**Background**

Amateur astronomers want a large mirror under a dark sky, but most live in flats or drive to their site. We need a hand-moved Dobsonian telescope whose tube shortens for storage and carrying. It is a middle-market product, so price matters and so does a solid feel. We expect to sell 3,000 a year.

We have our own assembly and optical alignment rooms, general machining and board work. Regular suppliers cover metal forming, casting, plastics, rubber, extrusions, springs, finishing, optics and catalogue hardware.

**Goals**

- Use our purchased 254 mm mirror of 1,200 mm focal length. Its blank can be ordered 25 to 40 mm thick.
- Point from horizon to zenith, and turn all the way round without a stop.
- Move with 5 to 20 N at the steering point high on the tube, and stay where it is left. The user sets the altitude friction. A 20 N push there must not tip it.
- Bring eyepieces with 31.75 and 50.8 mm barrels to focus, up to 0.7 kg, with at least 35 mm of focus travel.
- Also focus a binocular viewer that needs 80 to 100 mm more light path.
- Be ready within five minutes, without tools. Opening and closing the tube must leave nothing loose.

**Constraints**

- Closed and standing on its base: no more than 1.0 m high, and able to pass a 700 mm doorway with the eyepiece in.
- Whole telescope no more than 28 kg; heaviest single lift no more than 16 kg.
- Eyepiece never higher than 1.3 m above the ground.
- Finder removable on the common 32 mm dovetail.
- Used outdoors on uneven ground, from -10 to 35 °C, with a night's dew but no rain.

**Design reasoning**

**A long light path in a short tube**

The mirror needs 1,200 mm of path. Folding the last 274 mm out to the side still leaves a tube of about 1.1 m. On my rocker a rigid tube would stand 1,236 mm high, against a limit of 1,000. Eight loose truss poles would pack smaller, but they break the rule about loose parts. I choose a lower tube and an upper cage joined by three captive struts that slide 340 mm. Closed, the tube is 763 mm long and stands 896 mm high on its base.

The struts are 19 x 1.5 mm S355 tube. With their ends held, 391 mm free and the tube horizontal, the 43 N cage sags F·L³/(36·E·I) = 43 × 391³ / (36 × 210,000 × 3,180), or 0.11 mm. Each strut runs in a 67 mm long guide block under the middle ring, with 0.4 mm of play that an M6 lock screw takes up. One strut faces the open side of the rocker. The other two stand at 40° and 140° instead of an even 30° and 150°; at 150° the ball of the lock screw's tommy bar, turned crosswise, would reach the left panel.

A sprung 5 mm ball drops into a drilled dimple at 340 mm, so the user feels the working length. A lighter dimple at 250 mm serves the binocular viewer by moving the focus 90 mm outward. Felt liners 9 mm long drag with an estimated 60 N, and the balls add some friction, so the loose cage should not fall: it weighs 43 N, or 49 N with a 0.7 kg eyepiece. End caps keep the struts captive, and rubber sockets cushion the closed cage.

**Balance and friction**

Large altitude rims are the usual answer. A 400 mm rim on this 137 N tube gives about 12 N at the steering knob, but only that one setting. I use 112 mm trunnions, each on two acetal bobbins. At a friction of 0.2 they cost 137/cos 30° × 0.2 × 56 = 1.8 N·m, or 3.4 N at the knob 525 mm away. The left handle adds the rest by drawing a felt ring against its panel. For 20 N at the knob the felt needs 16.6 × 525 / (0.3 × 40.5), about 720 N. The handle bears on the panel through a needle thrust bearing, so it swings with the tube and keeps its setting. The right handle is tight on a spacer and leaves its panel free.

The tube must balance before friction can hold it. A 25 mm mirror would be 1.13 kg lighter at about 350 mm from the axis, an error of 3.9 N·m or 7.4 N at the knob. I order the blank 35 mm thick, so that glass replaces ballast.

In azimuth three PTFE pads slide on a laminate ring at 221 mm radius. Each pad stands 69 mm inside a foot, as the feet are set wide against tipping. A 20 N push puts about 135 N on one foot and bends the ground board with 135 × 69 = 9,300 N·mm. On 150 mm of its width that is 1.7 MPa, against about 20 MPa for MDF. Its middle sags an estimated 0.4 mm, out of the 1 mm of play under the centre bolt's head; its creep is to be tested. A sleeve centres the turntable; the bolt only keeps the boards together.

**Holding the mirrors**

The primary lies on nine cork pads on three rocking plates. Each plate's pads balance about its pivot, so each carries 3.76 × 9.81 / 9 = 4.1 N. Three sprung tilt screws align the carrier and three lock screws hold it. Their knurled heads turn by hand: against 48 N of spring a tilt screw needs 0.2 × 48 × 5/8 = 6 N at its rim, and a lock screw turned finger-tight, to about 0.2 N·m, presses with 0.2/(0.2 × 0.006) = 170 N. The clips stand 0.5 mm clear of the mirror's face.

At the secondary the cone is 254 × 274/1,200 = 58 mm wide. A 64 mm flat covers it with some field to spare and hides 25% of the aperture's diameter. The binocular viewer would want 77 mm, which hides 30% in all use. I keep 64. Four 0.5 mm spring-steel vanes carry it, and three more knurled screws, reached through the tube's mouth, tilt it.

**Focusing**

At f/4.7 the depth of focus is only about 0.05 mm, and a rack's tooth play can use all of that. I use a friction drive: a steel shaft, 4.2 mm at its waist, presses on a flat of the drawtube and holds it against four small ball bearings. The spring gives about 155 N as set. Even at a friction of 0.1 the drive holds 15 N, against about 9 N for the drawtube and a 0.7 kg eyepiece. The bearings stand 30 mm apart.

**Materials and processes at 3,000 a year**

Rocker boards are 15 mm MDF, routed, edge-bored, painted and edged with ABS. Shells are 0.8 mm steel, laser cut flat, rolled, seam welded and painted; the cast rings make them round. I expect this volume to pay for dies, so rings, mirror carrier, focuser body and plate, and finder bracket are die-cast A380 with draft, machined at holes and fits. Guide blocks and finder shoe are sawn from extruded profile, which needs one section along the length; a rib on the shoe is then milled down to the round boss for its thumbscrew. Trunnions, feet and grips are moulded ABS: the trunnions ribbed and moulded over brass inserts, the feet cored, the grips moulded over steel studs. Vanes and mirror support plates are stamped. Drawtube, adapters, finder tubes and the steering knob's arm are turned, and all but the drawtube are anodised. The mirrors' nine knurled screws are turned from steel and blackened. I buy the optics, eyepiece, bearings, standard screws, dowels, T-nuts, O-ring and bumpers.

**Putting it together**

Feet and pads go on the ground board, then the rocker is screwed up on its turntable and bolted down. Trunnions, middle ring and lined blocks go on the lower shell, and the struts slide into the blocks. The cage is built on the bench, with the secondary last. It then goes on the struts, which float 0.8 mm in its ring and are bolted where their blocks stand them. The clipped mirror follows in its cell. The tube is lowered between the panels with 2.5 mm of play, the handles are screwed in, and finder and eyepiece are fitted and aligned.

**Check against the brief**

- **Optics:** met, 254 and 1,200 mm. Focus falls 274 mm from the tube's axis, and the eyepiece seat runs from 252 to 292 mm.
- **Barrels and travel:** met, with 0.1 mm of play for each size and 40 mm of travel against 35. The 50.8 mm eyepiece uses an extension kept in the tray.
- **0.7 kg eyepiece:** met by calculation as set, to be tested; not shown at full tension. Racked fully out, with the weight centred 30 mm beyond the seat, a bearing should lift at about 0.8 kg. The highest bearing load is an estimated 84 N as set and 97 N at full tension, against a rating near 99 N. That is my thinnest margin, too thin for an estimate: the tension screw must stop earlier, or the bearings be larger.
- **Binocular viewer:** met for 72 to 112 mm of extra path, but the flat then cuts the aperture to 64 × 1,200/364 = 211 mm.
- **Pointing:** met with the tube extended, 0.75° past the zenith to 10° below the horizon, with free azimuth.
- **Altitude force:** 5 to 20 N by calculation, to be tested. A 0.7 kg eyepiece needs about 8 N of it to stay put.
- **Azimuth force:** met by calculation at the horizon, not shown overhead. At a pad friction of 0.1 it is about 9 N at the horizon and 19 N overhead, and half a newton more there with a 0.7 kg eyepiece; that is close to the limit of 20 N, so the pad friction has to be measured, and above 0.1 the knob's arm must be longer. A knob on the tube's wall, 161 mm from the axis, would need 30 N overhead, and above the trunnion such a push would also swing the tube in altitude. So the knob stands on an arm above the front board, 250 mm in front of the axis, for 30 × 161/250 = 19 N. A 20 N push 108 mm from the shell puts 2.2 N·m on the arm's 13 mm foot. It stays seated with 8 × 2.2/0.013 = 1,350 N, and its M5 screw gives about 3,000 N at 3 N·m. At the horizon the knob hangs under the tube, only 0.3 m above the ground.
- **Tipping:** met by calculation at 20 N on level ground. Feet at 221 mm, beside the pads, would hold roughly 24 N·m against 21. They stand at 290 mm, on a 640 mm ground board, for 24 + 245 × 0.069/2 = 32 N·m; that adds over 1 kg. The turntable lifts off a pad first, at about 21 N, and sooner on a slope. It then rocks by the centre bolt's 1 mm of play, or 0.5°, until the bolt holds it. Up to the tipping point that takes (32 - 21)/0.11 = 100 N, or 0.8 MPa under the bolt's washer. Slopes are to be tested; the buyer has yet to name the steepest, and the sum must be repeated for it.
- **Height and doorway:** met, 896 mm high against 1,000 and 642 mm wide across the ground board against 700, with the eyepiece racked out.
- **Mass:** the tube, the heaviest lift, is met by estimate at about 14 kg against 16. The whole, about 26 kg against 28, is too close to call on an estimate; both are to be weighed, and the boards lightened if the whole is over, as thinner glass would upset the balance.
- **Eyepiece height:** met, about 1.17 m at most against 1.3.
- **Finder dovetail:** met, 32 mm.
- **Five minutes:** to be tested.
- **No tools:** met for opening, locking and fitting, and for realigning the mirrors: all nine tilt and lock screws have knurled heads that turn by hand, where plain ones would need keys.
- **Nothing loose:** met for opening and closing; lifting the tube out of its base frees both handles, a bearing and a spacer. The struts are captive and the lock screws need only half a turn, though they come out if unscrewed all the way. That stays open: they need a retainer, which isn't in the model yet.
- **Dew, temperature and uneven ground:** three feet cannot rock, but MDF swells if water gets in. To be tested; if dew is enough to swell it, the boards must be of a moisture-resistant grade. From 35 to -10 °C the 926 mm of mostly steel between mirror and focuser shrink by 926 × 0.000012 × 45 = 0.5 mm, which the focuser takes up. Friction of felt and pads at both ends of that range isn't shown and has to be measured.
- **Price:** not costed; dies, moulds and bought parts have to be quoted before release.

Two more compromises and one more open fault remain. Liners 6 mm long would carry 40 N, slightly less than the cage's weight, so they are 9 mm long, for 40 × 9/6 = 60 N. The tube opens more stiffly for it, at 43 + 60 = 103 N and the balls' friction. Worn liners may still let the cage creep when unlocked, and are to be tested under a 0.7 kg eyepiece. A firm 2 N·m on the left handle puts an estimated 22 to 29 MPa in the ABS trunnion, and ABS creeps and crazes under a lasting stress much above 10 MPa. So the trunnion must get a thicker floor and ribs, or a glass-filled plastic, and then a creep test. The focuser has one speed, so its 0.05 mm depth of focus is only 0.4 mm at the knob's rim.

design.py (build123d, millimetres) builds the pieces and their assembly, and ends with product, the parts list, where each made piece names the folder of its shop programs. Its other words: bodies: what moves as one, the first standing still; joins: how the copies of a body hold; joints: a tree, each at 0 in the pose drawn; stops: copies that meet at the end of a range; couples: gears, screws, belts and cables; followers: pushed along until they touch; springs: their two ends; order: each copy with the way it comes from, and how far; show: about six seconds of the product at work; yearly: how many are made in a year; spec: the ratings, loads, sizes and flows of such a product; turn: leaves its place by turning. Part 1 of 3:

FILE: design.py
"""Collapsible Dobsonian telescope, 254 mm f/4.7, collapsed and pointing to the zenith."""
from collections import namedtuple
from math import acos, cos, degrees, radians, sin, sqrt, tan

from build123d import *

TUBE_R = 144.5

# Mouths (z points out of the work), diameter and depth; a pitch if tapped; the countersink's diameter
Holes = namedtuple("Holes", "places d depth pitch sink blind", defaults=(0, 0, False))
M2_5, M3, M4, M5, M6, M10, FINE, OPTICAL = 0.45, 0.5, 0.7, 0.8, 1, 1.5, 1, 0.75  # pitches
EASE = 0.5  # chamfer on turned pieces; their fine knurls are rolled but drawn plain
CUT, FLIP = Mode.SUBTRACT, Rot(0, 180, 0)


def radial(angle, r, z=0):
    """A place on a cylinder: its z points outward, its y along the cylinder."""
    return Rot(0, 0, angle) * Pos(r, 0, z) * Plane.YZ.location


def spaced(count, first=0):
    return [first + k * 360 / count for k in range(count)]


def slope(angle):
    return tan(radians(angle))


def box(length, width, r=0, x=0):
    return [(x + s * length / 2, t * width / 2, r) for s, t in ((-1, -1), (1, -1), (1, 1), (-1, 1))]


BOARD, BAND, GLUE, DISC_D, GROUND_D = 15, 1, 0.02, 510, 640
FOOT_H, FOOT_TOP_D, FOOT_D, FOOT_FLOOR, FOOT_R, FOOT_A = 33, 26, 16, 6, 290, -49  # set wide against tipping
PAD_D, PAD_T, PAD_SEAT, PAD_PLAY, PAD_R, PAD_SINK = 25, 4, 2, 0.4, 221, 1  # each is screwed down in line with a foot
RACE_D, RACE_BORE, RACE_T = 470, 414, 1  # the hard face under the turntable that runs on the pads
WASHER_D, WASHER_BORE, WASHER_T, WASHER_SINK = 20, 10.5, 2, 1  # ISO 7089 M10
PAD_Z = FOOT_H + BOARD - PAD_SEAT
TABLE_Z = PAD_Z + PAD_T + RACE_T
DECK_Z = TABLE_Z + BOARD
SLEEVE_D, SLEEVE_WALL, END_PLAY = 15, 2, 1  # the bolt clamps sleeve and ground board, and leaves the turntable free
SLEEVE_Z = FOOT_H + BOARD - WASHER_SINK + WASHER_T
SLEEVE_L = DECK_Z + END_PLAY - SLEEVE_Z
PANEL_X, AXIS_H, CROWN_R = 167, 477, 81
PANEL_FRONT, REAR_LEAN, FRONT_LEAN, KNEE_R = 174, 10, 30, 40  # front edge
AXIS_Z = DECK_Z + AXIS_H
FRONT_Y, FRONT_H = PANEL_FRONT - BOARD, 326
BRACE_H, BRACE_TOP, BRACE_FOOT, BRACE_R = 373, 44, 68, 30
BRACE_SCREWS, FRONT_SCREWS, TABLE_SCREWS = (31, 186, 341), (63, 163, 263), (-90, 30, 100)
BOBBIN_D, BOBBIN_L, BOBBIN_A = 17, 15, 30
BOBBIN_BORE, BOBBIN_WELL_D, BOBBIN_FLOOR = 6.2, 10.5, 8.5  # each is bolted through the panel
TEE_D, TEE_L, TEE_FLANGE_D, TEE_FLANGE_T = 7.5, 12, 19, 1.5
BUMPER_TIP_D, BUMPER_D, BUMPER_H = 11.8, 14, 6  # at both ends of the tube's swing
TRUNNION_D, TRUNNION_X, TRUNNION_WALL, TRUNNION_FACE, TRUNNION_SCREW = 112, 165.5, 3, 3, 40
DRAG_D, DRAG_BORE, DRAG_T, DRAG_SEAT, TRUNNION_LEAD = 102, 60, 2, 1.5, 1.5  # a felt ring, sunk in the left trunnion
DRAG_X = TRUNNION_X - DRAG_SEAT
TRUNNION_FLOOR = DRAG_X - TRUNNION_FACE - TUBE_R
TRUNNION_RIBS, TRUNNION_RIB_T, TRUNNION_RIB_H = 12, 1.8, 15  # they carry the handle's pull from the insert out to the felt
DRAWN = PANEL_X - DRAG_X - DRAG_T  # the tube is lowered in with play; the left handle then draws it this far off centre, onto the felt
GRIP_L, GRIP_D0, GRIP_D1, GRIP_GAP, FLUTES = 73, 19.5, 22.5, 1, 12
STUD_D, STUD_L, STUD_SHANK, STUD_THREAD, INSERT_D, INSERT_L = 14, 70, 38, 14, 18, 12
THRUST_D, THRUST_BORE, THRUST_WASHER_T, THRUST_T = 24, 10.1, 1, 4  # AXK 1024: the handle swings with the tube and keeps its setting
HANDLE_X = PANEL_X + BOARD + THRUST_T + WASHER_T - DRAWN
SPACER_L = HANDLE_X - DRAG_X  # the right handle is screwed tight on this, and leaves its panel free
TRAY_W, TRAY_D, TRAY_H, TRAY_T, TRAY_CORNER, TRAY_Z, TRAY_SCREW = 200, 75, 35, 1.5, 10, 70, (70, 22)
TRAY_HOLES, TRAY_HOLE_Y = [(-65, 51.5), (-10, 32.5), (30, 32.5), (70, 32.5)], 42  # for 50.8 and 31.75 barrels
CARRY_D, CARRY_SPAN, CARRY_OUT, CARRY_R, CARRY_Z = 10, 120, 42, 18, 236  # upright, so that its two legs take the moment of a lift


def side_corners():
    """The side panel's free edge, from its heel over the crown to its toe: (y, z, radius)."""
    rear, front = (CROWN_R / cos(radians(a)) for a in (REAR_LEAN, FRONT_LEAN))
    rise = (rear + front) / (slope(REAR_LEAN) + slope(FRONT_LEAN))
    return [(-rear - AXIS_H * slope(REAR_LEAN), 0), (rise * slope(REAR_LEAN) - rear, AXIS_H + rise, CROWN_R),
            (PANEL_FRONT, AXIS_H - (PANEL_FRONT - front) / slope(FRONT_LEAN), KNEE_R), (PANEL_FRONT, 0)]


SIDE_EDGE = side_corners()
BRACE_EDGE = [(0, BRACE_H), (BRACE_TOP, BRACE_H, BRACE_R), (BRACE_FOOT, 0)]
FRONT_OUTLINE = [(-PANEL_X, 0), (PANEL_X, 0), (PANEL_X, FRONT_H), (-PANEL_X, FRONT_H)]
TRAY_PATH = [(0, TRAY_H), (0, 0, 2 * TRAY_T), (TRAY_D, 0)]
FEET = [Rot(0, 0, a) * Pos(FOOT_R, 0) for a in spaced(3, FOOT_A)]
PADS = [Rot(0, 0, a) * Pos(PAD_R, 0) for a in spaced(3, FOOT_A)]
BOBBIN_R = (TRUNNION_D + BOBBIN_D) / 2
BOBBINS = [(s * BOBBIN_R * sin(radians(BOBBIN_A)), AXIS_H - BOBBIN_R * cos(radians(BOBBIN_A))) for s in (-1, 1)]
PILOT, PILOT_DEPTH = 3.5, 27  # for the 5 x 40 panel screws
FOOT_PILOTS = Holes([p * FLIP for p in FEET], 2.8, 10, blind=True)
TABLE_HOLES = Holes([Pos(s * (PANEL_X + BOARD / 2), y) * FLIP for s in (-1, 1) for y in TABLE_SCREWS], 5.2, BOARD, sink=10)
BRACE_PILOTS = Holes([Pos(0, h, BOARD / 2) * radial(180, 0) for h in BRACE_SCREWS], PILOT, PILOT_DEPTH, blind=True)
FRONT_PILOTS = Holes([Pos(0, h, BOARD / 2) * radial(a, PANEL_X) for a in (0, 180) for h in FRONT_SCREWS], PILOT, PILOT_DEPTH, blind=True)
TRAY_PILOTS = Holes([Pos(s * TRAY_SCREW[0], TRAY_Z + TRAY_SCREW[1]) * FLIP for s in (-1, 1)], 3, 11, blind=True)
CARRY_HOLES = Holes([Pos(0, CARRY_Z + s * CARRY_SPAN / 2, BOARD) for s in (-1, 1)], 5.5, BOARD)
CARRY_TAPS = Holes([Pos(s * CARRY_SPAN / 2, 0) * radial(-90, 0) for s in (-1, 1)], 5, 12, M5, blind=True)
PAD_HOLE = Holes([Pos(0, 0, PAD_T)], 3.2, PAD_T, sink=6 + 2 * PAD_SINK)
PAD_PILOTS = Holes([p * Pos(0, 0, BOARD - PAD_SEAT) for p in PADS], 2.1, 9, blind=True)
PIVOT_HOLE_D, WASHER_SEAT_D, STUD_HOLE_D, SPACER_HOLE_D, TRAY_SCREW_D = SLEEVE_D + 0.5, WASHER_D + 0.5, 12, SLEEVE_D + 2, 4.6


def panel_holes(hand):
    """A side panel lies with its inner face up; hand is 1 for the left one and -1 for the right."""
    return dict(stud=Holes([Pos(0, AXIS_H, BOARD)], STUD_HOLE_D if hand > 0 else SPACER_HOLE_D, BOARD),
                brace=Holes([Pos(0, h, BOARD) for h in BRACE_SCREWS], 5.2, BOARD, sink=10),
                bobbin=Holes([Pos(y, z, BOARD) for y, z in BOBBINS], TEE_D, BOARD),
                front=Holes([Pos(hand * (FRONT_Y + BOARD / 2), h) * FLIP for h in FRONT_SCREWS], 5.2, BOARD, sink=10),
                table=Holes([Pos(hand * y, 0, BOARD / 2) * radial(-90, 0) for y in TABLE_SCREWS], PILOT, PILOT_DEPTH, blind=True))


# ---- Tube
SHELL_T, SEAM_A = 0.8, 75
INNER_R = TUBE_R - SHELL_T
RING_R, RING_BORE_R, RING_MOUTH_R, SPIGOT_R, SPIGOT_H, RING_SCREW = 148, 140, 142, INNER_R - 0.4, 15, 7.5
CAGE_SCREW = 11  # the cage ring's screws pass over the heads of the strut bolts
LAND_R, LAND_W = 138.2, 12  # lands inside the spigots give the screws their length of thread
REAR_RIM, LOBED_RIM, FRONT_RIM, SOCKET_H = 30, 15, 16, 30
REAR_Z, LOWER_L, CAGE_L = 163, 497, 160
MIDDLE_Z = REAR_Z + LOWER_L
CAGE_Z = MIDDLE_Z + 2 * LOBED_RIM + SOCKET_H
STRUT_R, STRUT_D, STRUT_WALL, STRUT_L, STRUT_SEAT, STRUT_PLAY, NOSE_R = 158, 19, 1.5, 511, 11, 0.4, 16
STRUT_FLOAT = 0.8  # in the cage ring: each strut is bolted where its guide block stands it
STRUT_Z = CAGE_Z - LOBED_RIM + STRUT_SEAT - STRUT_L
STRUT_ANGLES = (-90, 40, 140)  # the far pair stands inside the tube's width, so that its lock screws pass between the panels
STRUTS = [Rot(0, 0, a) * Pos(STRUT_R, 0) for a in STRUT_ANGLES]
LOWER_ANGLES, CAGE_ANGLES = spaced(6), spaced(6, 30)
SOCKET_D, SOCKET_TIP_D, SOCKET_CONE, SOCKET_BORE = 32, 24, 11, STRUT_D - 0.5
PLUG_D, PLUG_L, PLUG_LIP, CAP_D, CAP_T, CAP_THREAD = STRUT_D - 2 * STRUT_WALL + 0.08, 18, 1.5, 23, 3, 15  # knurled plug
BLOCK_L, BLOCK_W, BLOCK_SCREW, BLOCK_GAP, LOCK_H, DETENT_H = 67, 42, 16.5, 0.6, 33, 16
BLOCK_Z = MIDDLE_Z - BLOCK_L
LINER_D, LINER_T, LINER_L = 22.4, 2, 9  # felt, squeezed 15%: its drag carries the unlocked cage
BLOCK_SECTION = [(x, s * y) for s in (1, -1) for x, y in [(NOSE_R, 5), (5, BLOCK_W / 2), (TUBE_R + BLOCK_GAP - STRUT_R, BLOCK_W / 2)][::s]]
STROKE, BINO_STROKE = 340, 250  # to the detents for an eyepiece and for a binocular viewer
LOCK_THREAD, LOCK_HEAD_D, LOCK_HEAD_L, LOCK_BAR_Z = 8.5, 10, 9, 13.5
BAR_L, BAR_BALL_D, BAR_BALL_FACE, BAR_SEAT, BAR_SEAT_D, BAR_LEAN = 24, 6.5, 2.5, 3, 2.97, 18
DETENT_THREAD, DETENT_HEAD_D, DETENT_HEAD_L, DETENT_BORE, DETENT_DEPTH = 10.7, 10, 9, 5.2, 17.5
BALL_D, BALL_OUT, BALL_SEAT, DIMPLE_D, BINO_DIMPLE_D = 5, 0.8, 1.95, 3.5, 2  # the lighter detent is passed on the way out
DIMPLE_A = 31  # the flank of a drill's point, which the ball climbs without locking
BALL_DROP = DIMPLE_D / 2 * slope(DIMPLE_A) - BALL_D / 2 * (1 / cos(radians(DIMPLE_A)) - 1)
DETENT_SPRING = dict(wire=0.8, outer=4.8, active_coils=10, free_length=17.4, fitted_length=DETENT_DEPTH - BALL_D / 2 + BALL_OUT - BALL_SEAT)
KNOB_A, KNOB_D, KNOB_NECK_D, KNOB_REACH, KNOB_CONE = 98, 24, 13, 17, 20  # above the front board, beside a ring screw
KNOB_ARM_L, KNOB_STUD = 91, 12  # the arm brings the knob 250 mm in front of the tube's axis, to turn it at the zenith
RING_TAPS = Holes([radial(a, SPIGOT_R, -RING_SCREW) for a in LOWER_ANGLES], 4, 5.2, M4)
FRONT_TAPS, CAGE_TAPS = (RING_TAPS._replace(places=[radial(a, SPIGOT_R, -z) for a in CAGE_ANGLES]) for z in (RING_SCREW, CAGE_SCREW))
KNOB_HOLE = Holes([radial(180 - KNOB_A, SPIGOT_R, -RING_SCREW)], 5.5, 5.2)
NOSE_SCREW = 9
NOSE_TAPS = Holes([radial(a, STRUT_R + NOSE_R, NOSE_SCREW) for a in STRUT_ANGLES], 4, 7.5, M4)
STRUT_KEY = Holes([radial(0, STRUT_D / 2, CAGE_Z - NOSE_SCREW - STRUT_Z)], 4.5, 2.5)  # the set screw enters it, and so turns the dimples to the ball
BLOCK_BORE = Holes([Pos(0, 0, BLOCK_L)], STRUT_D + STRUT_PLAY, BLOCK_L)
BLOCK_TAPS = [Holes([Pos(0, s * BLOCK_SCREW, BLOCK_L) for s in (-1, 1)], 4, 12, M4, blind=True),
              Holes([radial(0, NOSE_R, LOCK_H)], 6, 9, M6), Holes([radial(-90, BLOCK_W / 2, DETENT_H)], 8, 14, FINE)]
STRUT_DIMPLES = [Holes([radial(-90, STRUT_D / 2, BLOCK_Z + DETENT_H - s - STRUT_Z)], d, 0, blind=True) for s, d in ((STROKE, DIMPLE_D), (BINO_STROKE, BINO_DIMPLE_D))]
BAR_HOLE = Holes([radial(90, LOCK_HEAD_D / 2, LOCK_BAR_Z)], 3.1, LOCK_HEAD_D)
KNOB_THREAD = Holes([FLIP], 5, 15.5, M5, blind=True)

# ---- Primary mirror and its cell
MIRROR_D, MIRROR_T, FOCAL_LENGTH = 254, 35, 1200  # the glass is thick enough to balance the extended tube on its trunnions
FLANGE_DROP, FLANGE_T, FLANGE_BORE_R, TILT_R, CELL_LOCK_A = 15, 4, 110, 122, 18
# Thread, pitch, shank, head diameter, head length; the heads turn by hand and stay inside the rear rim
CELL_TILT, CELL_LOCK = (5, M5, 25, 16, 8), (6, M6, 21, 14, 5)
CELL_SPRING = dict(wire=1.4, outer=11, active_coils=4, free_length=17, fitted_length=12)
CARRIER_Z = REAR_Z - FLANGE_DROP + CELL_SPRING["fitted_length"]
CARRIER_T, CARRIER_R, CARRIER_RIM_R, CARRIER_HUB_R, CARRIER_EYE_R, SPOKE_W = 6, 132, 112, 38, 28, 16
SPOKE_ANGLES, POST_ANGLES = spaced(3, 90), spaced(3, 30)
PIVOT_R, PIVOT_H, SUPPORT_T, SUPPORT_CORNER, CORK_D, CORK_T = 67, 1, 2.5, 8, 12, 3
SUPPORT_POINTS = [(-25, 0), (12.5, -46), (12.5, 46)]  # about the pivot, so that the three pads bear alike
SUPPORT_OUTLINE = [(-35.5, 0, SUPPORT_CORNER), (20.5, -68.5, SUPPORT_CORNER), (20.5, 68.5, SUPPORT_CORNER)]
DOME_R, SUPPORT_BORE, SHOULDER_D, SHOULDER_L, SHOULDER_THREAD = 4, 5, 4, 2.5, 4.5  # each plate rocks on a dome, loose under a shoulder screw
DOME_Z = CARRIER_T + PIVOT_H - sqrt(DOME_R ** 2 - (SUPPORT_BORE / 2) ** 2)
DOME_TOP = DOME_Z + sqrt(DOME_R ** 2 - (SHOULDER_D / 2) ** 2)
PEG_X, PEG_D = -14, 3  # keeps the plate from turning
SUPPORT_HOLES = [(0, 0, SUPPORT_BORE), (PEG_X, 0, PEG_D + 1)]
PIVOTS = [Rot(0, 0, a) * Pos(PIVOT_R, 0) for a in SPOKE_ANGLES]
POST_R, POST_W, POST_L, CLIP_SCREW = 133.5, 8, 26, 8
MIRROR_H, CLIP_GAP = CARRIER_T + PIVOT_H + SUPPORT_T + CORK_T, 0.5  # the clips stand clear of the mirror's face
POST_H = MIRROR_H + MIRROR_T + CLIP_GAP
CLIP_IN, CLIP_OUT, CLIP_T, CLIP_LEG, CLIP_LEG_T, CLIP_PLATE_T = 11.5, 4.5, 6, 20, 2.5, 1.5
CLIP_OUTLINE, CLIP_HOLE_D = box(CLIP_IN + CLIP_OUT, POST_L, 2, (CLIP_OUT - CLIP_IN) / 2), 3.4
CELL_LOCK_TAPS = Holes([Rot(0, 0, a + CELL_LOCK_A) * Pos(TILT_R, 0, FLANGE_DROP + FLANGE_T + 3) for a in SPOKE_ANGLES], 6, FLANGE_T + 3, M6)
TILT_HOLES = Holes([Rot(0, 0, a) * Pos(TILT_R, 0, FLANGE_DROP + FLANGE_T) for a in SPOKE_ANGLES], 5.5, FLANGE_T)
TILT_TAPS = Holes([Rot(0, 0, a) * Pos(TILT_R, 0, CARRIER_T) for a in SPOKE_ANGLES], 5, CARRIER_T, M5)
PIVOT_TAPS = Holes([p * Pos(0, 0, DOME_TOP) for p in PIVOTS], 3, DOME_TOP, M3)
POST_TAPS = Holes([Rot(0, 0, a) * Pos(POST_R, s * CLIP_SCREW, POST_H) for a in POST_ANGLES for s in (-1, 1)], 3, 10, M3, blind=True)

# ---- Spider and secondary mirror
FOCUSER_A, FOCUSER_Z, SPIDER_Z = -150, 790, 852
VANE_ANGLES = spaced(4, FOCUSER_A)
HUB_D, HUB_H, HUB_TILT_R = 46, 18, 11
HOLDER_TILT = (4, M4, 32, 12, 8)  # as for the cell; the heads stand clear over the holder screw's
VANE_T, VANE_W, VANE_END, VANE_TAB_A, VANE_TAB, VANE_SCREW_Z, VANE_HOLE_D = 0.5, 16, 136, 15, 11, 4.5, 3.2
VANE_KNEE = HUB_D / 2 / cos(radians(VANE_TAB_A))
VANE_PATH = [(VANE_END, 0), (VANE_KNEE, 0, 5 * VANE_T), (VANE_KNEE - VANE_TAB * sin(radians(VANE_TAB_A)), VANE_TAB * cos(radians(VANE_TAB_A)))]
VSTUD_R, VSTUD_D, VSTUD_FLAT, VSTUD_HEAD, VSTUD_THREAD, VSTUD_SCREW = 127.5, 9, 9, 11.5, 11.5, 4.5
VNUT_D, VNUT_L = 13, 13
FLAT_D, FLAT_T, FOAM_D, FOAM_T, HOLDER_D, HOLDER_H = 64, 10, 32, 1, 36, 29
FLAT_OFFSET = 3  # away from the focuser and toward the primary, where the cone of light is wider
HOLDER_Z = FOCUSER_Z + (FLAT_T + FOAM_T) * sqrt(2)
HUB_TAPS = [Holes([radial(a + VANE_TAB_A, HUB_D / 2, s * VANE_SCREW_Z) for a in spaced(4) for s in (-1, 1)], 3, 5.5, M3, blind=True),
            Holes([Rot(0, 0, a) * Pos(HUB_TILT_R, 0, HUB_H / 2) for a in spaced(3)], 4, HUB_H, M4)]
HUB_HOLE = Holes([Pos(0, 0, HUB_H / 2)], 6, HUB_H)
HOLDER_TAP = Holes([Pos(0, 0, HOLDER_H)], 5, 16, M5, blind=True)
VSTUD_TAP = Holes([radial(90, 0, VSTUD_SCREW)], 3, VSTUD_D / 2, M3)
VNUT_THREAD = Holes([FLIP], 4, 9.5, M4, blind=True)

# ---- Focuser: z runs out along the drawtube, y up the tube; the drive lies on the -x side
PLATE_W, PLATE_T, PLATE_CORNER, PLATE_SCREW_Y, PLATE_SCREW_A = 96, 5, 5, 41, 15.5
SEAT_D, SEAT_H, SEAT_T, SEAT_WALL, PORT_D = 93, 16.5, 5, 3, 60
BODY_R = TUBE_R + SEAT_H
BODY_D, BODY_H, BODY_BORE, BODY_LIP, BODY_FLANGE_D, BODY_FLANGE_T, BODY_SCREW_R = 73, 44, 66, 4, 88, 4, 40.5
DRAW_D, DRAW_BORE, DRAW_L, DRAW_Z, DRAW_FLAT = 55, 51, 86, -26, 26.7  # as wide as a 2 inch (50.8) barrel needs
LIP_BORE = DRAW_D + 2.2  # clears the drawtube, which runs on the four rollers alone
FOCUS_IN, FOCUS_OUT = 9, 31
SHAFT_D, SHAFT_L, WAIST_D, WAIST_L, SHAFT_Z = 5, 94, 4.2, 18.4, 19
SHAFT_X = DRAW_FLAT + WAIST_D / 2
FLAT_RUNOUT = sqrt((WAIST_D / 2) ** 2 - (SHAFT_X - DRAW_D / 2) ** 2)

FLAT_ENDS = (SHAFT_Z - DRAW_Z - FOCUS_OUT - FLAT_RUNOUT, SHAFT_Z - DRAW_Z + FOCUS_IN + FLAT_RUNOUT)
BOSS_X, COVER_L, COVER_W, COVER_T, COVER_SCREWS = 37.5, 36, 28, 5, (13.5, 9.5)
SADDLE_D, SADDLE_L, SADDLE_SEAT, SADDLE_SLOT, SLOT_PLAY = 18, 6, 8.5, 2.5, 0.2
SADDLE_X = SHAFT_X + WAIST_D / 2 - SADDLE_SLOT
TENSION, TENSION_BORE, TENSION_DEPTH, TENSION_GAP = (12, FINE, 7.5, 15, 10), 8.5, 16, 1
TENSION_X = BOSS_X + COVER_T + TENSION_GAP - TENSION[2]
# 155 N as set keeps the drawtube on its rollers under a 0.7 kg eyepiece; 190 N with the screw's head down on the cover
TENSION_SPRING = dict(wire=1.6, outer=8, active_coils=7, free_length=21.9, fitted_length=TENSION_X + TENSION_DEPTH - SADDLE_X - SADDLE_L)
SLOT_DEPTH = BOSS_X - SHAFT_X + SHAFT_D / 2 + 0.5
WHEEL_D, WHEEL_T, WHEEL_HUB_D, WHEEL_HUB_L, WHEEL_DISH, WHEEL_Y, WHEEL_BORE_L = 34, 14, 10, 8, 2, 33, 15
SHAFT_FIT, WHEEL_DISH_D = 0.04, 29
ROLLER_D, ROLLER_W, ROLLER_SPAN, ROLLER_PRELOAD, TRACK_A, TRACK_Z, TRACK_SCREW = 6, 2.5, 30, 0.02, 38, 21, -5
TRACK_L, TRACK_W, TRACK_T, TRACK_FORK, FORK_W = 36, 8, 4.8, 6.5, 3
AXLE_D, RACE_RING_D, SHIM_T = 2, 3, 0.2  # shims on the inner ring keep the outer one off the fork
TRACK_R = sqrt((BODY_BORE / 2) ** 2 - (TRACK_W / 2) ** 2)
ROLLER_DROP = TRACK_R - (DRAW_D + ROLLER_D) / 2 + ROLLER_PRELOAD

GROOVE_D, GROOVE_PLAY = 10, 0.5  # a groove behind each roller bar clears its rollers
GROOVES = [Rot(0, 0, s * TRACK_A) * Pos((DRAW_D - GROOVE_D) / 2 + ROLLER_D + GROOVE_PLAY, 0) for s in (-1, 1)]
CLAMP_D, CLAMP_L, CLAMP_THREAD, CLAMP_SEAT, CLAMP_BORE, CLAMP_SCREW_A = 62, 14, 56, 6, 50.9, -32  # bore for the 2 inch (50.8) barrel
RIBS, RIB_CUTTER, RIB_DEPTH, RIB_L = 72, 3, 0.4, 10.5  # the clamp ring's grip
ADAPTER_SPIGOT_D, ADAPTER_SPIGOT_L, ADAPTER_HOLLOW = 50.8, 18, 46  # 2 inch barrel
ADAPTER_FLANGE_D, ADAPTER_FLANGE_T, ADAPTER_D, ADAPTER_L, COLLAR_D, COLLAR_L = 58, 2, 36, 32, 38, 9
ADAPTER_BORE, BARREL_D = 31.85, 31.75  # adapter and eyepiece are as wide as the 1.25 inch (31.75) barrel needs
EXTENSION_D, EXTENSION_FLOOR = 60, 3  # as long as the adapter, it brings a 2 inch (50.8) eyepiece to focus; kept in the tray
THUMB, SMALL_THUMB = (4, M4, 10, 8, 6), (3, M3, 6, 5.5, 6)  # thread, pitch, shank, head diameter, head length
PLATE_PLACES = [Pos(0, s * PLATE_SCREW_Y, -TUBE_R) * Rot(0, t * PLATE_SCREW_A, 0) for s in (-1, 1) for t in (-1, 1)]
PLATE_HOLES = Holes([p * Pos(0, 0, TUBE_R + PLATE_T) for p in PLATE_PLACES], 4.5, PLATE_T + 1)
SEAT_TAPS = Holes([Rot(0, 0, a) * Pos(BODY_SCREW_R, 0, SEAT_H) for a in spaced(3)], 3, SEAT_T, M3)
FLANGE_HOLES = Holes([Rot(0, 0, a) * Pos(BODY_SCREW_R, 0, BODY_FLANGE_T) for a in spaced(3)], 3.4, BODY_FLANGE_T)
FLANGE_TAPS = Holes([Rot(0, 0, a) * Pos(BODY_SCREW_R, 0, BODY_FLANGE_T) for a in spaced(3, 8)], 3, BODY_FLANGE_T, M3)
TRACK_HOLES = Holes([radial(s * TRACK_A, BODY_D / 2 - 0.3, TRACK_Z + TRACK_SCREW) for s in (-1, 1)], 3.4, 5, sink=6.7)
COVER_HOLES = Holes([Pos(s * COVER_SCREWS[0], t * COVER_SCREWS[1], COVER_T) for s in (-1, 1) for t in (-1, 1)], 3.4, COVER_T)
COVER_TAP = Holes([Pos(0, 0, COVER_T)], TENSION[0], COVER_T, FINE)
BOSS = radial(180, BOSS_X, SHAFT_Z)
BOSS_TAPS = Holes([BOSS * p * Pos(0, 0, -COVER_T) for p in COVER_HOLES.places], 3, 8.5, M3)
TRACK_TAP = Holes([Pos(0, TRACK_SCREW)], 3, TRACK_T, M3)
TRACK_PINS = Holes([Pos(0, s * ROLLER_SPAN / 2) * radial(0, TRACK_W / 2, -ROLLER_DROP) for s in (-1, 1)], AXLE_D + GLUE, TRACK_W)
WHEEL_TAP = Holes([radial(180, WHEEL_HUB_D / 2, WHEEL_HUB_L / 2)], 2.5, 3.5, M2_5)
CLAMP_TAP = Holes([radial(CLAMP_SCREW_A, CLAMP_D / 2, (CLAMP_L + CLAMP_SEAT) / 2)], 4, 6.5, M4)
RIB_PLACES = [Rot(0, 0, a) * Pos((CLAMP_D + RIB_CUTTER) / 2 - RIB_DEPTH, 0) for a in spaced(RIBS)]
EXTENSION_TAP = Holes([radial(90, EXTENSION_D / 2, ADAPTER_L - 6)], 4, 5.5, M4)
ADAPTER_TAPS = Holes([radial(a, COLLAR_D / 2, ADAPTER_L - COLLAR_L / 2) for a in (15, 105)], 3, 4, M3)

# ---- Finder: x points away from the tube, z up
FINDER_A, FINDER_R, FINDER_Z = -115, 222, 755
SHOE_W, SHOE_H, SHOE_L, SHOE_Z, SHOE_FLOOR, SHOE_SCREW = 42, 22, 36, 18, 12, 10
SHOE_BOSS_D, SHOE_BOSS_H, SHOE_BOSS_Z = 8, 3, 13
DOVETAIL_W, DOVETAIL_A, DOVETAIL_H, DOVETAIL_PLAY = 32, 14, 12, 0.4  # the usual 32 mm finder dovetail
STOP_H, STOP_L, DOVETAIL_STOCK = 3.5, 3, 0.8  # two lugs at the top of the foot land on the shoe's floor
BRACKET_D, BRACKET_BORE, BRACKET_H, STALK_T, BRACKET_DRAFT = 53.5, 48, 58, 7, 0.6
LUG_W, LUG_H, LUG_R, LUG_ANGLES = 13, 13, 30, (0, 90, 225)
BRACKET_FOOT_X = TUBE_R + SHOE_FLOOR - FINDER_R
FTUBE_D, FTUBE_BORE, FTUBE_L, FTUBE_Z, FTUBE_THREAD, ORING_Z, ORING_CORD, ORING_GROOVE = 44, 40, 109, -5, 23, 57, 3, (42, 4)
DEW_D, DEW_L, DEW_Z, DEW_THREAD, DEW_LEDGE, LENS_D, LENS_T = 48, 41, 94, 14, 2, 43, 8
PLUNGER_L = 6  # the pin that presses the finder against its aiming screws
PLUNGER_OUT = PLUNGER_L + DETENT_SPRING["fitted_length"] - DETENT_DEPTH
LENS_SEAT_D, LOCK_RING_D, LOCK_RING_L = LENS_D + 0.2, 49, 8
FCELL_D, FCELL_NOSE_D, FCELL_L, FCELL_CONE, FCELL_THREAD, FCELL_BORE, FCELL_FLOOR = 45, 24, 26, 4, (41, 8), 36, 8
FEYE_D, FEYE_L, FEYE_THREAD = 20, 32, (16, 7)
CHANNEL = [(SHOE_FLOOR, DOVETAIL_W / 2 + DOVETAIL_PLAY), (SHOE_H, DOVETAIL_W / 2 + DOVETAIL_PLAY - (SHOE_H - SHOE_FLOOR) * slope(DOVETAIL_A))]
SHOE_TOE = sqrt(TUBE_R ** 2 - (SHOE_W / 2) ** 2) - TUBE_R
SHOE_SECTION = [(x, s * y) for s in (1, -1) for x, y in [*CHANNEL, (SHOE_H, SHOE_W / 2 - 2), (SHOE_H - 2, SHOE_W / 2), (SHOE_TOE, SHOE_W / 2), (0, SHOE_W / 4)][::s]]
SHOE_BOSS = Pos(SHOE_FLOOR + SHOE_BOSS_D / 2, 0) * radial(90, SHOE_W / 2 + SHOE_BOSS_H, SHOE_BOSS_Z)
SHOE_TAPS = [Holes([radial(180, 0, SHOE_L / 2 + s * SHOE_SCREW) for s in (-1, 1)], 4, 8.5, M4, blind=True),
             Holes([SHOE_BOSS], 4, 10, M4)]
AIM_TAPS = Holes([radial(a, LUG_R, LUG_H / 2) for a in LUG_ANGLES[:2]], 4, 7, M4)
PLUNGER_TAP = Holes([radial(LUG_ANGLES[2], LUG_R, LUG_H / 2)], 8, 7.5, FINE)

# ---- Holes of the two shells: (angle, height, diameter)
LOWER_HOLES = [(a, z, 4.5) for a in LOWER_ANGLES for z in (RING_SCREW, LOWER_L - RING_SCREW)]
LOWER_HOLES += [(a, AXIS_Z - REAR_Z + s * TRUNNION_SCREW, 5.2) for a in (0, 180) for s in (-1, 1)]
CAGE_HOLES = [(a, z, 4.5) for a in CAGE_ANGLES for z in (CAGE_SCREW, CAGE_L - RING_SCREW)]
CAGE_HOLES += [(a, SPIDER_Z - CAGE_Z, 4.5) for a in VANE_ANGLES] + [(KNOB_A, RING_SCREW, 5.5), (FOCUSER_A, FOCUSER_Z - CAGE_Z, PORT_D)]
CAGE_HOLES += [(FOCUSER_A + t * PLATE_SCREW_A, FOCUSER_Z - CAGE_Z + s * PLATE_SCREW_Y, 4.5) for s in (-1, 1) for t in (-1, 1)]
CAGE_HOLES += [(FINDER_A, FINDER_Z + SHOE_Z + SHOE_L / 2 + s * SHOE_SCREW - CAGE_Z, 4.5) for s in (-1, 1)]


# ==== Features, used inside a BuildPart
def rod(d, z0, z1, mode=Mode.ADD, d1=None):
    """A cylinder, or a cone that ends at d1."""
    with Locations((0, 0, (z0 + z1) / 2)):
        Cone(d / 2, d1 / 2, z1 - z0, mode=mode) if d1 else Cylinder(d / 2, z1 - z0, mode=mode)


def outline(corners, closed=True):
    """A wire through (x, y) or (x, y, radius) corners."""
    with BuildLine() as line:
        points = [c[:2] for c in corners]
        radii = [c[2] if len(c) > 2 else 0 for c in (corners if closed else corners[1:-1])]
        FilletPolyline(points, radius=radii, close=closed) if any(radii) else Polyline(points, close=closed)
    return line.wire()


def prism(corners, height, plane=Plane.XY, taper=0, mode=Mode.ADD):
    clockwise = sum((b[0] - a[0]) * (b[1] + a[1]) for a, b in zip(corners, corners[1:] + corners[:1])) > 0
    extrude(plane * Face(outline(corners[::-1] if clockwise else corners)), height, plane.z_dir, taper=taper, mode=mode)


def revolved(corners, mode=Mode.ADD):
    revolve(Plane.XZ * Face(outline(corners)), Axis.Z, mode=mode)


def strip(corners, thickness, width, side):
    """Sheet of one thickness, lying to one side of a path."""
    extrude(Face(outline(corners, False).offset_2d(thickness, side=side)), width, dir=(0, 0, 1))


def hexagon(flats):
    return [(flats / sqrt(3) * cos(radians(a)), flats / sqrt(3) * sin(radians(a))) for a in spaced(6)]


def drill(*groups):
    for h in groups:
        core, floor = h.d - h.pitch, -h.depth - 2.5 * h.pitch
        with Locations(*h.places):
            rod(h.d, -h.depth, 0.4, CUT)
            if h.blind and h.pitch:
                rod(core, floor, -h.depth, CUT)
            if h.blind:
                rod(0, floor - 0.3 * core, floor, CUT, core)
            if h.sink:
                rod(h.d, (h.d - h.sink) / 2, 0.4, CUT, h.sink + 0.8)


def ease(part, d, z, size=EASE):
    """Chamfers the round edge of that diameter at that height."""
    chamfer([e for e in part.edges().filter_by(GeomType.CIRCLE) if abs(e.radius - d / 2) < 0.01 and (e.arc_center - (0, 0, z)).length < 0.01], size)


def relief(d, pitch, z, inside=False):
    """The run-out groove of a thread, from z upward."""
    root = d + 0.2 if inside else d - 1.3 * pitch
    revolved([(r / 2, z + h) for r, h in ((root, 0), (root, relief_width(pitch)), (d - 2 * inside, relief_width(pitch)), (d - 2 * inside, 0))], CUT)


def relief_width(pitch):
    return 1.5 if pitch <= 1 else 3


def washer(d, bore, t):
    with BuildPart() as p:
        rod(d, 0, t)
        if bore:
            rod(bore, 0, t, CUT)
    return p.part


# ==== Base
def make_ground_board():
    with BuildPart() as p:
        rod(GROUND_D, 0, BOARD)
        rod(WASHER_BORE, 0, BOARD, CUT)
        rod(WASHER_SEAT_D, BOARD - WASHER_SINK, BOARD, CUT)
        with Locations(*PADS):
            rod(PAD_D + PAD_PLAY, BOARD - PAD_SEAT, BOARD, CUT)
        drill(FOOT_PILOTS, PAD_PILOTS)
    return p.part


def make_turntable():
    with BuildPart() as p:
        rod(DISC_D, 0, BOARD)
        rod(PIVOT_HOLE_D, 0, BOARD, CUT)
        drill(TABLE_HOLES)
    return p.part


def side_panel(hand):
    with BuildPart() as p:
        prism([(hand * c[0], *c[1:]) for c in SIDE_EDGE], BOARD)
        drill(*panel_holes(hand).values())
    return p.part


def make_left_panel():
    return side_panel(1)


def make_right_panel():
    return side_panel(-1)


def make_front_board():
    with BuildPart() as p:
        prism(FRONT_OUTLINE, BOARD)
        drill(FRONT_PILOTS, TRAY_PILOTS, CARRY_HOLES)
    return p.part


def make_brace():
    with BuildPart() as p:
        prism([*BRACE_EDGE, (0, 0)], BOARD)
        drill(BRACE_PILOTS)
    return p.part


def make_disc_edging():
    return washer(DISC_D + 2 * (GLUE + BAND), DISC_D + 2 * GLUE, BOARD)


def make_ground_edging():
    return washer(GROUND_D + 2 * (GLUE + BAND), GROUND_D + 2 * GLUE, BOARD)


def make_side_edging():
    with BuildPart() as p:
        strip(SIDE_EDGE, BAND, BOARD, Side.LEFT)
    return p.part


def make_brace_edging():
    with BuildPart() as p:
        strip(BRACE_EDGE, BAND, BOARD, Side.LEFT)
    return p.part


def make_front_edging():
    with BuildPart() as p:
        prism(box(2 * PANEL_X, BOARD), BAND)
    return p.part


def make_foot():
    with BuildPart() as p:
        rod(FOOT_D, -FOOT_H, 0, d1=FOOT_TOP_D)
        revolved([(6, 0), (6.3, -23, 0.5), (7.7, -23, 0.5), (10.6, 0)], CUT)  # cored round the screw well
        rod(9, -FOOT_H, -FOOT_FLOOR, CUT, 8.4)
        drill(Holes([Pos(0, 0, -FOOT_FLOOR) * FLIP], 4.4, FOOT_FLOOR, sink=8))
    return p.part


def make_pad():
    with BuildPart() as p:
        rod(PAD_D, 0, PAD_T)
        drill(PAD_HOLE)
    return p.part


def make_azimuth_race():
    return washer(RACE_D, RACE_BORE, RACE_T)


def make_sleeve():
    return washer(SLEEVE_D, SLEEVE_D - 2 * SLEEVE_WALL, SLEEVE_L)


def make_bobbin():
    with BuildPart() as p:
        rod(BOBBIN_D, 0, BOBBIN_L)
        ease(p, BOBBIN_D, BOBBIN_L, 1)
        rod(BOBBIN_BORE, 0, BOBBIN_L, CUT)
        rod(BOBBIN_WELL_D, BOBBIN_FLOOR, BOBBIN_L, CUT)
    return p.part


def make_tray():
    with BuildPart() as p:
        strip(TRAY_PATH, TRAY_T, TRAY_W, Side.LEFT)
        fillet(p.edges().filter_by(Axis.Y).group_by(Axis.X)[-1], TRAY_CORNER)
        for x, d in TRAY_HOLES:
            drill(Holes([Pos(TRAY_HOLE_Y, 0, TRAY_W / 2 + x) * radial(90, TRAY_T)], d, TRAY_T))
        drill(Holes([Pos(0, TRAY_SCREW[1], TRAY_W / 2 + s * TRAY_SCREW[0]) * radial(0, TRAY_T) for s in (-1, 1)], TRAY_SCREW_D, TRAY_T))
    return p.part


def make_carry_handle():
    half = CARRY_SPAN / 2
    with BuildPart() as p:
        with BuildSketch(Plane.XZ), Locations((-half, 0)):
            Circle(CARRY_D / 2)
        sweep(path=outline([(-half, 0), (-half, CARRY_OUT, CARRY_R), (half, CARRY_OUT, CARRY_R), (half, 0)], False))
        drill(CARRY_TAPS)
    return p.part


# ==== Altitude bearing
def tube_room(r=TUBE_R):
    """The tube as seen from a piece on its wall."""
    return Pos(0, 0, -TUBE_R) * Solid.make_cylinder(r, 400, Plane.XZ.offset(-200))


def make_trunnion():
    top, face, floor, low = TRUNNION_X - TUBE_R, DRAG_X - TUBE_R, TRUNNION_FLOOR, -12
    r, inner = TRUNNION_D / 2, TRUNNION_D / 2 - TRUNNION_WALL
    down = Plane.XY.offset(floor).rotated((180, 0, 0))
    with BuildPart() as p:
        revolved([(0, face), (DRAG_D / 2 + 0.3, face), (DRAG_D / 2 + 0.6, top), (r - TRUNNION_LEAD, top), (r - 0.15, top - TRUNNION_LEAD),
                  (r + 0.2, low), (inner + 0.35, low), (inner, floor, 1), (0, floor)])
        for a in spaced(TRUNNION_RIBS, 180 / TRUNNION_RIBS):  # ribs and bosses
            prism(box(inner - 7, TRUNNION_RIB_T, x=(inner + 9) / 2), TRUNNION_RIB_H, Plane(down.location * Rot(0, 0, a)), 0.5)
        rod(INSERT_D + 6, floor - TRUNNION_RIB_H, floor, d1=INSERT_D + 7)
        rod(INSERT_D, floor - TRUNNION_RIB_H, floor, CUT)
        rod(WASHER_BORE, floor, face, CUT, WASHER_BORE + 0.2)
        with Locations(*[(0, s * TRUNNION_SCREW) for s in (-1, 1)]):
            rod(9.6, -1, floor, d1=10.2)
            rod(3.9, -1, floor, CUT, 3.6)
        add(tube_room(), mode=CUT)
    return p.part


def make_trunnion_insert():
    return washer(INSERT_D, 10, INSERT_L)


def make_friction_washer():
    return washer(DRAG_D, DRAG_BORE, DRAG_T)


def make_handle_spacer():
    return washer(SLEEVE_D, SLEEVE_D - 2 * SLEEVE_WALL, SPACER_L)


def make_handle_stud():
    with BuildPart() as p:
        rod(STUD_D, 0, STUD_L)
        rod(10, -STUD_SHANK, 0)
        ease(p, 10, -STUD_SHANK, 1)
        relief(10, M10, STUD_THREAD - STUD_SHANK)
    return p.part


def make_handle_grip():
    lean = degrees((GRIP_D1 - GRIP_D0) / 2 / GRIP_L)
    with BuildPart() as p:
        rod(GRIP_D0, 0, GRIP_L, d1=GRIP_D1)
        ease(p, GRIP_D1, GRIP_L, 1)
        with PolarLocations(GRIP_D0 / 2 + 1.2, FLUTES, 180 / FLUTES), Locations(Rot(0, lean, 0)):
            rod(4, -1, GRIP_L + 1, CUT)
        rod(STUD_D, 0, STUD_L - GRIP_GAP, CUT)
    return p.part


# ==== Shells, rings and struts
def shell(length, holes):
    with BuildPart() as p:
        add(Rot(0, 0, SEAM_A) * washer(2 * TUBE_R, 2 * INNER_R, length))
        for d in {h[2] for h in holes}:
            drill(Holes([radial(a, TUBE_R, z) for a, z, size in holes if size == d], d, 6))
    return p.part


def make_lower_shell():
    return shell(LOWER_L, LOWER_HOLES)


def make_cage_shell():
    return shell(CAGE_L, CAGE_HOLES)


def spigot(angles, top=0):
    """Every ring has its shoulder at z = 0, its rim above, and below this spigot that enters the shell."""
    revolved([(RING_BORE_R, 0), (SPIGOT_R, 0), (SPIGOT_R - 0.2, -SPIGOT_H), (RING_BORE_R + 0.35, -SPIGOT_H)])
    for a in angles:
        prism(box(4, LAND_W, 1, LAND_R + 2), top + SPIGOT_H, Plane(Rot(0, 0, a) * Pos(0, 0, top) * Rot(180, 0, 0)), 1)

def lobed_rim():
    flank = degrees(acos((RING_R - NOSE_R) / STRUT_R))
    corners = []
    for a, b in zip(STRUT_ANGLES, (*STRUT_ANGLES[1:], STRUT_ANGLES[0] + 360)):
        for at, half, corner in ((a, flank, NOSE_R), ((a + b) / 2, (b - a) / 2 - flank, RING_R)):
            corners.append((*(RING_R / cos(radians(half)) * f(radians(at)) for f in (cos, sin)), corner))
    prism(corners, LOBED_RIM, taper=1)
    rod(2 * RING_BORE_R, 0, LOBED_RIM, CUT, 2 * RING_MOUTH_R)


def lobe_pockets(face, beside_strut):
    """Two pockets in the hidden face of each lobe."""
    corners = [(141.8, 33), (134.5, 54.5), (137.5, 55.5), *beside_strut]
    for a in STRUT_ANGLES:
        for s in (-1, 1):
            prism([(x, s * y, 1.2) for x, y in corners], LOBED_RIM - 4, Plane(Rot(0, 0, a) * face), 2.5, CUT)


def make_front_ring(raw=False):
    with BuildPart() as p:
        revolved([(RING_BORE_R, 0), (RING_R, 0), (RING_R - 0.3, FRONT_RIM, 3), (RING_MOUTH_R, FRONT_RIM, 1)])
        spigot(CAGE_ANGLES)
        if not raw:
            drill(FRONT_TAPS)
    return p.part

def make_cage_ring(raw=False):
    with BuildPart() as p:
        lobed_rim()
        lobe_pockets(Pos(0, 0, LOBED_RIM) * Rot(180, 0, 0), [(165, 13), (153, 12), (147.8, 6.5), (144.8, 6.5)])
        spigot([*CAGE_ANGLES, 180 - KNOB_A])
        with Locations(*STRUTS):
            rod(STRUT_D + STRUT_FLOAT, LOBED_RIM - STRUT_SEAT, LOBED_RIM, CUT, STRUT_D + STRUT_FLOAT + 0.4)
            rod(11, 0, LOBED_RIM - STRUT_SEAT, CUT, 11.5)
        if not raw:
            drill(CAGE_TAPS, KNOB_HOLE, NOSE_TAPS)
    return p.part


def make_middle_ring(raw=False):
    with BuildPart() as p:
        lobed_rim()
        lobe_pockets(Pos(), [(159, 22.5), (152.5, 21), (151.5, 13), (144.5, 13)])
        spigot(LOWER_ANGLES)
        with Locations(*STRUTS):
            rod(STRUT_D + 1.4, 0, LOBED_RIM, CUT, STRUT_D + 2.4)
            with Locations(*[(0, s * BLOCK_SCREW) for s in (-1, 1)]):
                rod(4.5, 0, LOBED_RIM - 4.5, CUT, 5.4)
                rod(7.5, LOBED_RIM - 4.5, LOBED_RIM, CUT, 8.1)
        if not raw:
            drill(RING_TAPS)
    return p.part


def make_rear_ring(raw=False):
    under = FLANGE_DROP + FLANGE_T
    with BuildPart() as p:
        revolved([(RING_BORE_R, 0), (RING_R, 0), (RING_R - 0.4, REAR_RIM, 1.5), (RING_R - 3.5, REAR_RIM, 1), (RING_R - 4.1, under, 1.5),
                  (FLANGE_BORE_R, under), (FLANGE_BORE_R + 0.3, FLANGE_DROP), (RING_BORE_R - 0.3, FLANGE_DROP, 1.5)])
        spigot(LOWER_ANGLES, FLANGE_DROP + 1)
        with Locations(*CELL_LOCK_TAPS.places):
            rod(13, -3, 0, d1=12)
        if not raw:
            drill(RING_TAPS, CELL_LOCK_TAPS, TILT_HOLES)
    return p.part


def make_strut():
    with BuildPart() as p:
        rod(STRUT_D, PLUG_LIP, STRUT_L - PLUG_LIP)
        rod(STRUT_D - 2 * STRUT_WALL, 0, STRUT_L, CUT)
        drill(*STRUT_DIMPLES, STRUT_KEY)
    return p.part


def make_strut_plug():
    with BuildPart() as p:
        rod(STRUT_D, 0, PLUG_LIP)
        rod(PLUG_D, PLUG_LIP, PLUG_L)
        ease(p, STRUT_D, 0)
        ease(p, PLUG_D, PLUG_L)
        rod(10, 0, PLUG_L, CUT)
    return p.part


def make_end_cap():
    with BuildPart() as p:
        rod(CAP_D, -CAP_T, 0)
        rod(10, 0, CAP_THREAD)
        ease(p, 10, CAP_THREAD, 1)
        relief(10, M10, 0)
    return p.part


def make_socket():
    bore = SOCKET_BORE / 2
    with BuildPart() as p:
        revolved([(bore, 0), (SOCKET_TIP_D / 2, 0), (SOCKET_D / 2 - 0.2, SOCKET_CONE, 8), (SOCKET_D / 2, SOCKET_H), (bore, SOCKET_H)])
    return p.part


def make_guide_block():
    with BuildPart() as p:
        prism(BLOCK_SECTION, BLOCK_L)
        rod(LINER_D, BLOCK_L - LINER_L, BLOCK_L, CUT)
        drill(BLOCK_BORE, *BLOCK_TAPS)
    return p.part


def make_strut_liner():
    return washer(LINER_D, LINER_D - 2 * LINER_T, LINER_L)


def headed(d, pitch, shank, head_d, head_l):
    """A turned screw with its tip at z = 0."""
    with BuildPart() as p:
        rod(d, 0, shank)
        rod(head_d, shank, shank + head_l)
        ease(p, d, 0, 0.7 * pitch)
        ease(p, head_d, shank + head_l)
        relief(d, pitch, shank - relief_width(pitch))
    return p.part


def make_lock_screw():
    with BuildPart() as p:
        add(headed(6, M6, LOCK_THREAD, LOCK_HEAD_D, LOCK_HEAD_L))
        drill(BAR_HOLE)
    return p.part


def make_bar_ball():
    with BuildPart() as p:
        with Locations((0, 0, BAR_BALL_FACE)):
            Sphere(BAR_BALL_D / 2)
        split(bisect_by=Plane.XY)
        rod(BAR_SEAT_D, 0, BAR_SEAT, CUT)
        drill(Holes([FLIP], 2.8, BAR_SEAT + 0.6, blind=True))
    return p.part


def make_detent_cap():
    with BuildPart() as p:
        add(headed(8, FINE, DETENT_THREAD, DETENT_HEAD_D, DETENT_HEAD_L))
        rod(DETENT_BORE, 0, DETENT_DEPTH, CUT)
    return p.part


def coil(outer, wire, fitted_length, **_):
    return washer(outer, outer - 2 * wire, fitted_length)


def make_detent_spring():
    return coil(**DETENT_SPRING)


def make_knob_arm():
    end = KNOB_ARM_L + KNOB_STUD
    with BuildPart() as p:
        rod(KNOB_NECK_D, -1, KNOB_ARM_L)
        rod(5, KNOB_ARM_L, end)
        ease(p, 5, end)
        relief(5, M5, KNOB_ARM_L)
        add(tube_room(), mode=CUT)
        drill(KNOB_THREAD)
    return p.part


def make_steering_knob():
    with BuildPart() as p:
        with BuildSketch(Plane.XZ):
            with BuildLine():
                ball = CenterArc((0, KNOB_REACH), KNOB_D / 2, 90, -90 - KNOB_CONE)
                Polyline(ball @ 1, (KNOB_NECK_D / 2, 0), (0, 0), ball @ 0)
            make_face()
        revolve(axis=Axis.Z)
        drill(KNOB_THREAD)
    return p.part


# ==== Primary cell
def make_carrier(raw=False):
    with BuildSketch(Plane.XY.offset(CARRIER_T)) as windows:
        Circle(CARRIER_RIM_R)
        Circle(CARRIER_HUB_R, mode=CUT)
        with PolarLocations(PIVOT_R, 3, SPOKE_ANGLES[0]):
            Rectangle(CARRIER_RIM_R, SPOKE_W, mode=CUT)
        fillet(windows.vertices(), 6)
    with BuildPart() as p:
        revolved([(CARRIER_EYE_R, 0), (CARRIER_R, 0), (CARRIER_R - 0.3, CARRIER_T), (CARRIER_EYE_R + 0.4, CARRIER_T)])
        extrude([-f for f in windows.sketch.faces()], CARRIER_T, taper=4, mode=CUT)
        for a in POST_ANGLES:
            prism(box(POST_W, POST_L, 3, POST_R), POST_H, Plane(Rot(0, 0, a)), 0.9)
        with Locations(*PIVOTS):
            with Locations((0, 0, DOME_Z)):
                Sphere(DOME_R, 0, degrees(acos(SHOULDER_D / 2 / DOME_R)), align=None)
            with Locations((PEG_X, 0)):
                rod(PEG_D, CARRIER_T, MIRROR_H - CORK_T, d1=PEG_D - 0.4)
        if not raw:
            drill(TILT_TAPS, PIVOT_TAPS, POST_TAPS)
    return p.part


def make_support_plate():
    with BuildPart() as p:
        prism(SUPPORT_OUTLINE, SUPPORT_T)
        drill(*[Holes([Pos(x, y, SUPPORT_T)], d, SUPPORT_T) for x, y, d in SUPPORT_HOLES])
    return p.part


def make_cork_pad():
    return washer(CORK_D, 0, CORK_T)


def clip_top(thickness):
    prism(CLIP_OUTLINE, thickness)
    drill(Holes([Pos(0, s * CLIP_SCREW, thickness) for s in (-1, 1)], CLIP_HOLE_D, thickness))


def make_mirror_clip():
    with BuildPart() as p:
        clip_top(CLIP_T)
        prism(box(CLIP_LEG_T, 2 * CLIP_SCREW, 0.5, (MIRROR_D + CLIP_LEG_T) / 2 - POST_R), -CLIP_LEG)
    return p.part


def make_clip_plate():
    with BuildPart() as p:
        clip_top(CLIP_PLATE_T)
    return p.part


def make_cell_spring():
    return coil(**CELL_SPRING)


def make_cell_tilt_screw():
    return headed(*CELL_TILT)


def make_cell_lock_screw():
    return headed(*CELL_LOCK)


# ==== Spider
def make_spider_hub():
    with BuildPart() as p:
        rod(HUB_D, -HUB_H / 2, HUB_H / 2)
        ease(p, HUB_D, HUB_H / 2)
        drill(HUB_HOLE, *HUB_TAPS)
    return p.part


def make_vane():
    with BuildPart() as p:
        strip(VANE_PATH, VANE_T, VANE_W, Side.RIGHT)
        tab = [radial(VANE_TAB_A, HUB_D / 2 + VANE_T, VANE_W / 2 + s * VANE_SCREW_Z) for s in (-1, 1)]
        drill(Holes([*tab, Pos(VSTUD_R + VSTUD_SCREW, 0) * radial(90, VANE_T, VANE_W / 2)], VANE_HOLE_D, VANE_T))
    return p.part


def make_vane_stud(raw=False):
    with BuildPart() as p:
        rod(VSTUD_D, 0, VSTUD_HEAD)
        rod(4, VSTUD_HEAD, VSTUD_HEAD + VSTUD_THREAD)
        ease(p, 4, VSTUD_HEAD + VSTUD_THREAD)
        relief(4, M4, VSTUD_HEAD)
        if not raw:
            prism([(-VSTUD_D, 0), (VSTUD_D, 0), (VSTUD_D, VSTUD_D), (-VSTUD_D, VSTUD_D)], VSTUD_FLAT, mode=CUT)
            drill(VSTUD_TAP)
    return p.part


def make_vane_nut():
    with BuildPart() as p:
        rod(VNUT_D, 0, VNUT_L)
        ease(p, VNUT_D, VNUT_L)
        drill(VNUT_THREAD)
    return p.part


DIAGONAL = Rot(0, -45, 0)


def make_secondary_holder():
    with BuildPart() as p:
        rod(HOLDER_D, -HOLDER_D, HOLDER_H)
        split(bisect_by=Plane(DIAGONAL))
        drill(HOLDER_TAP)
    return p.part
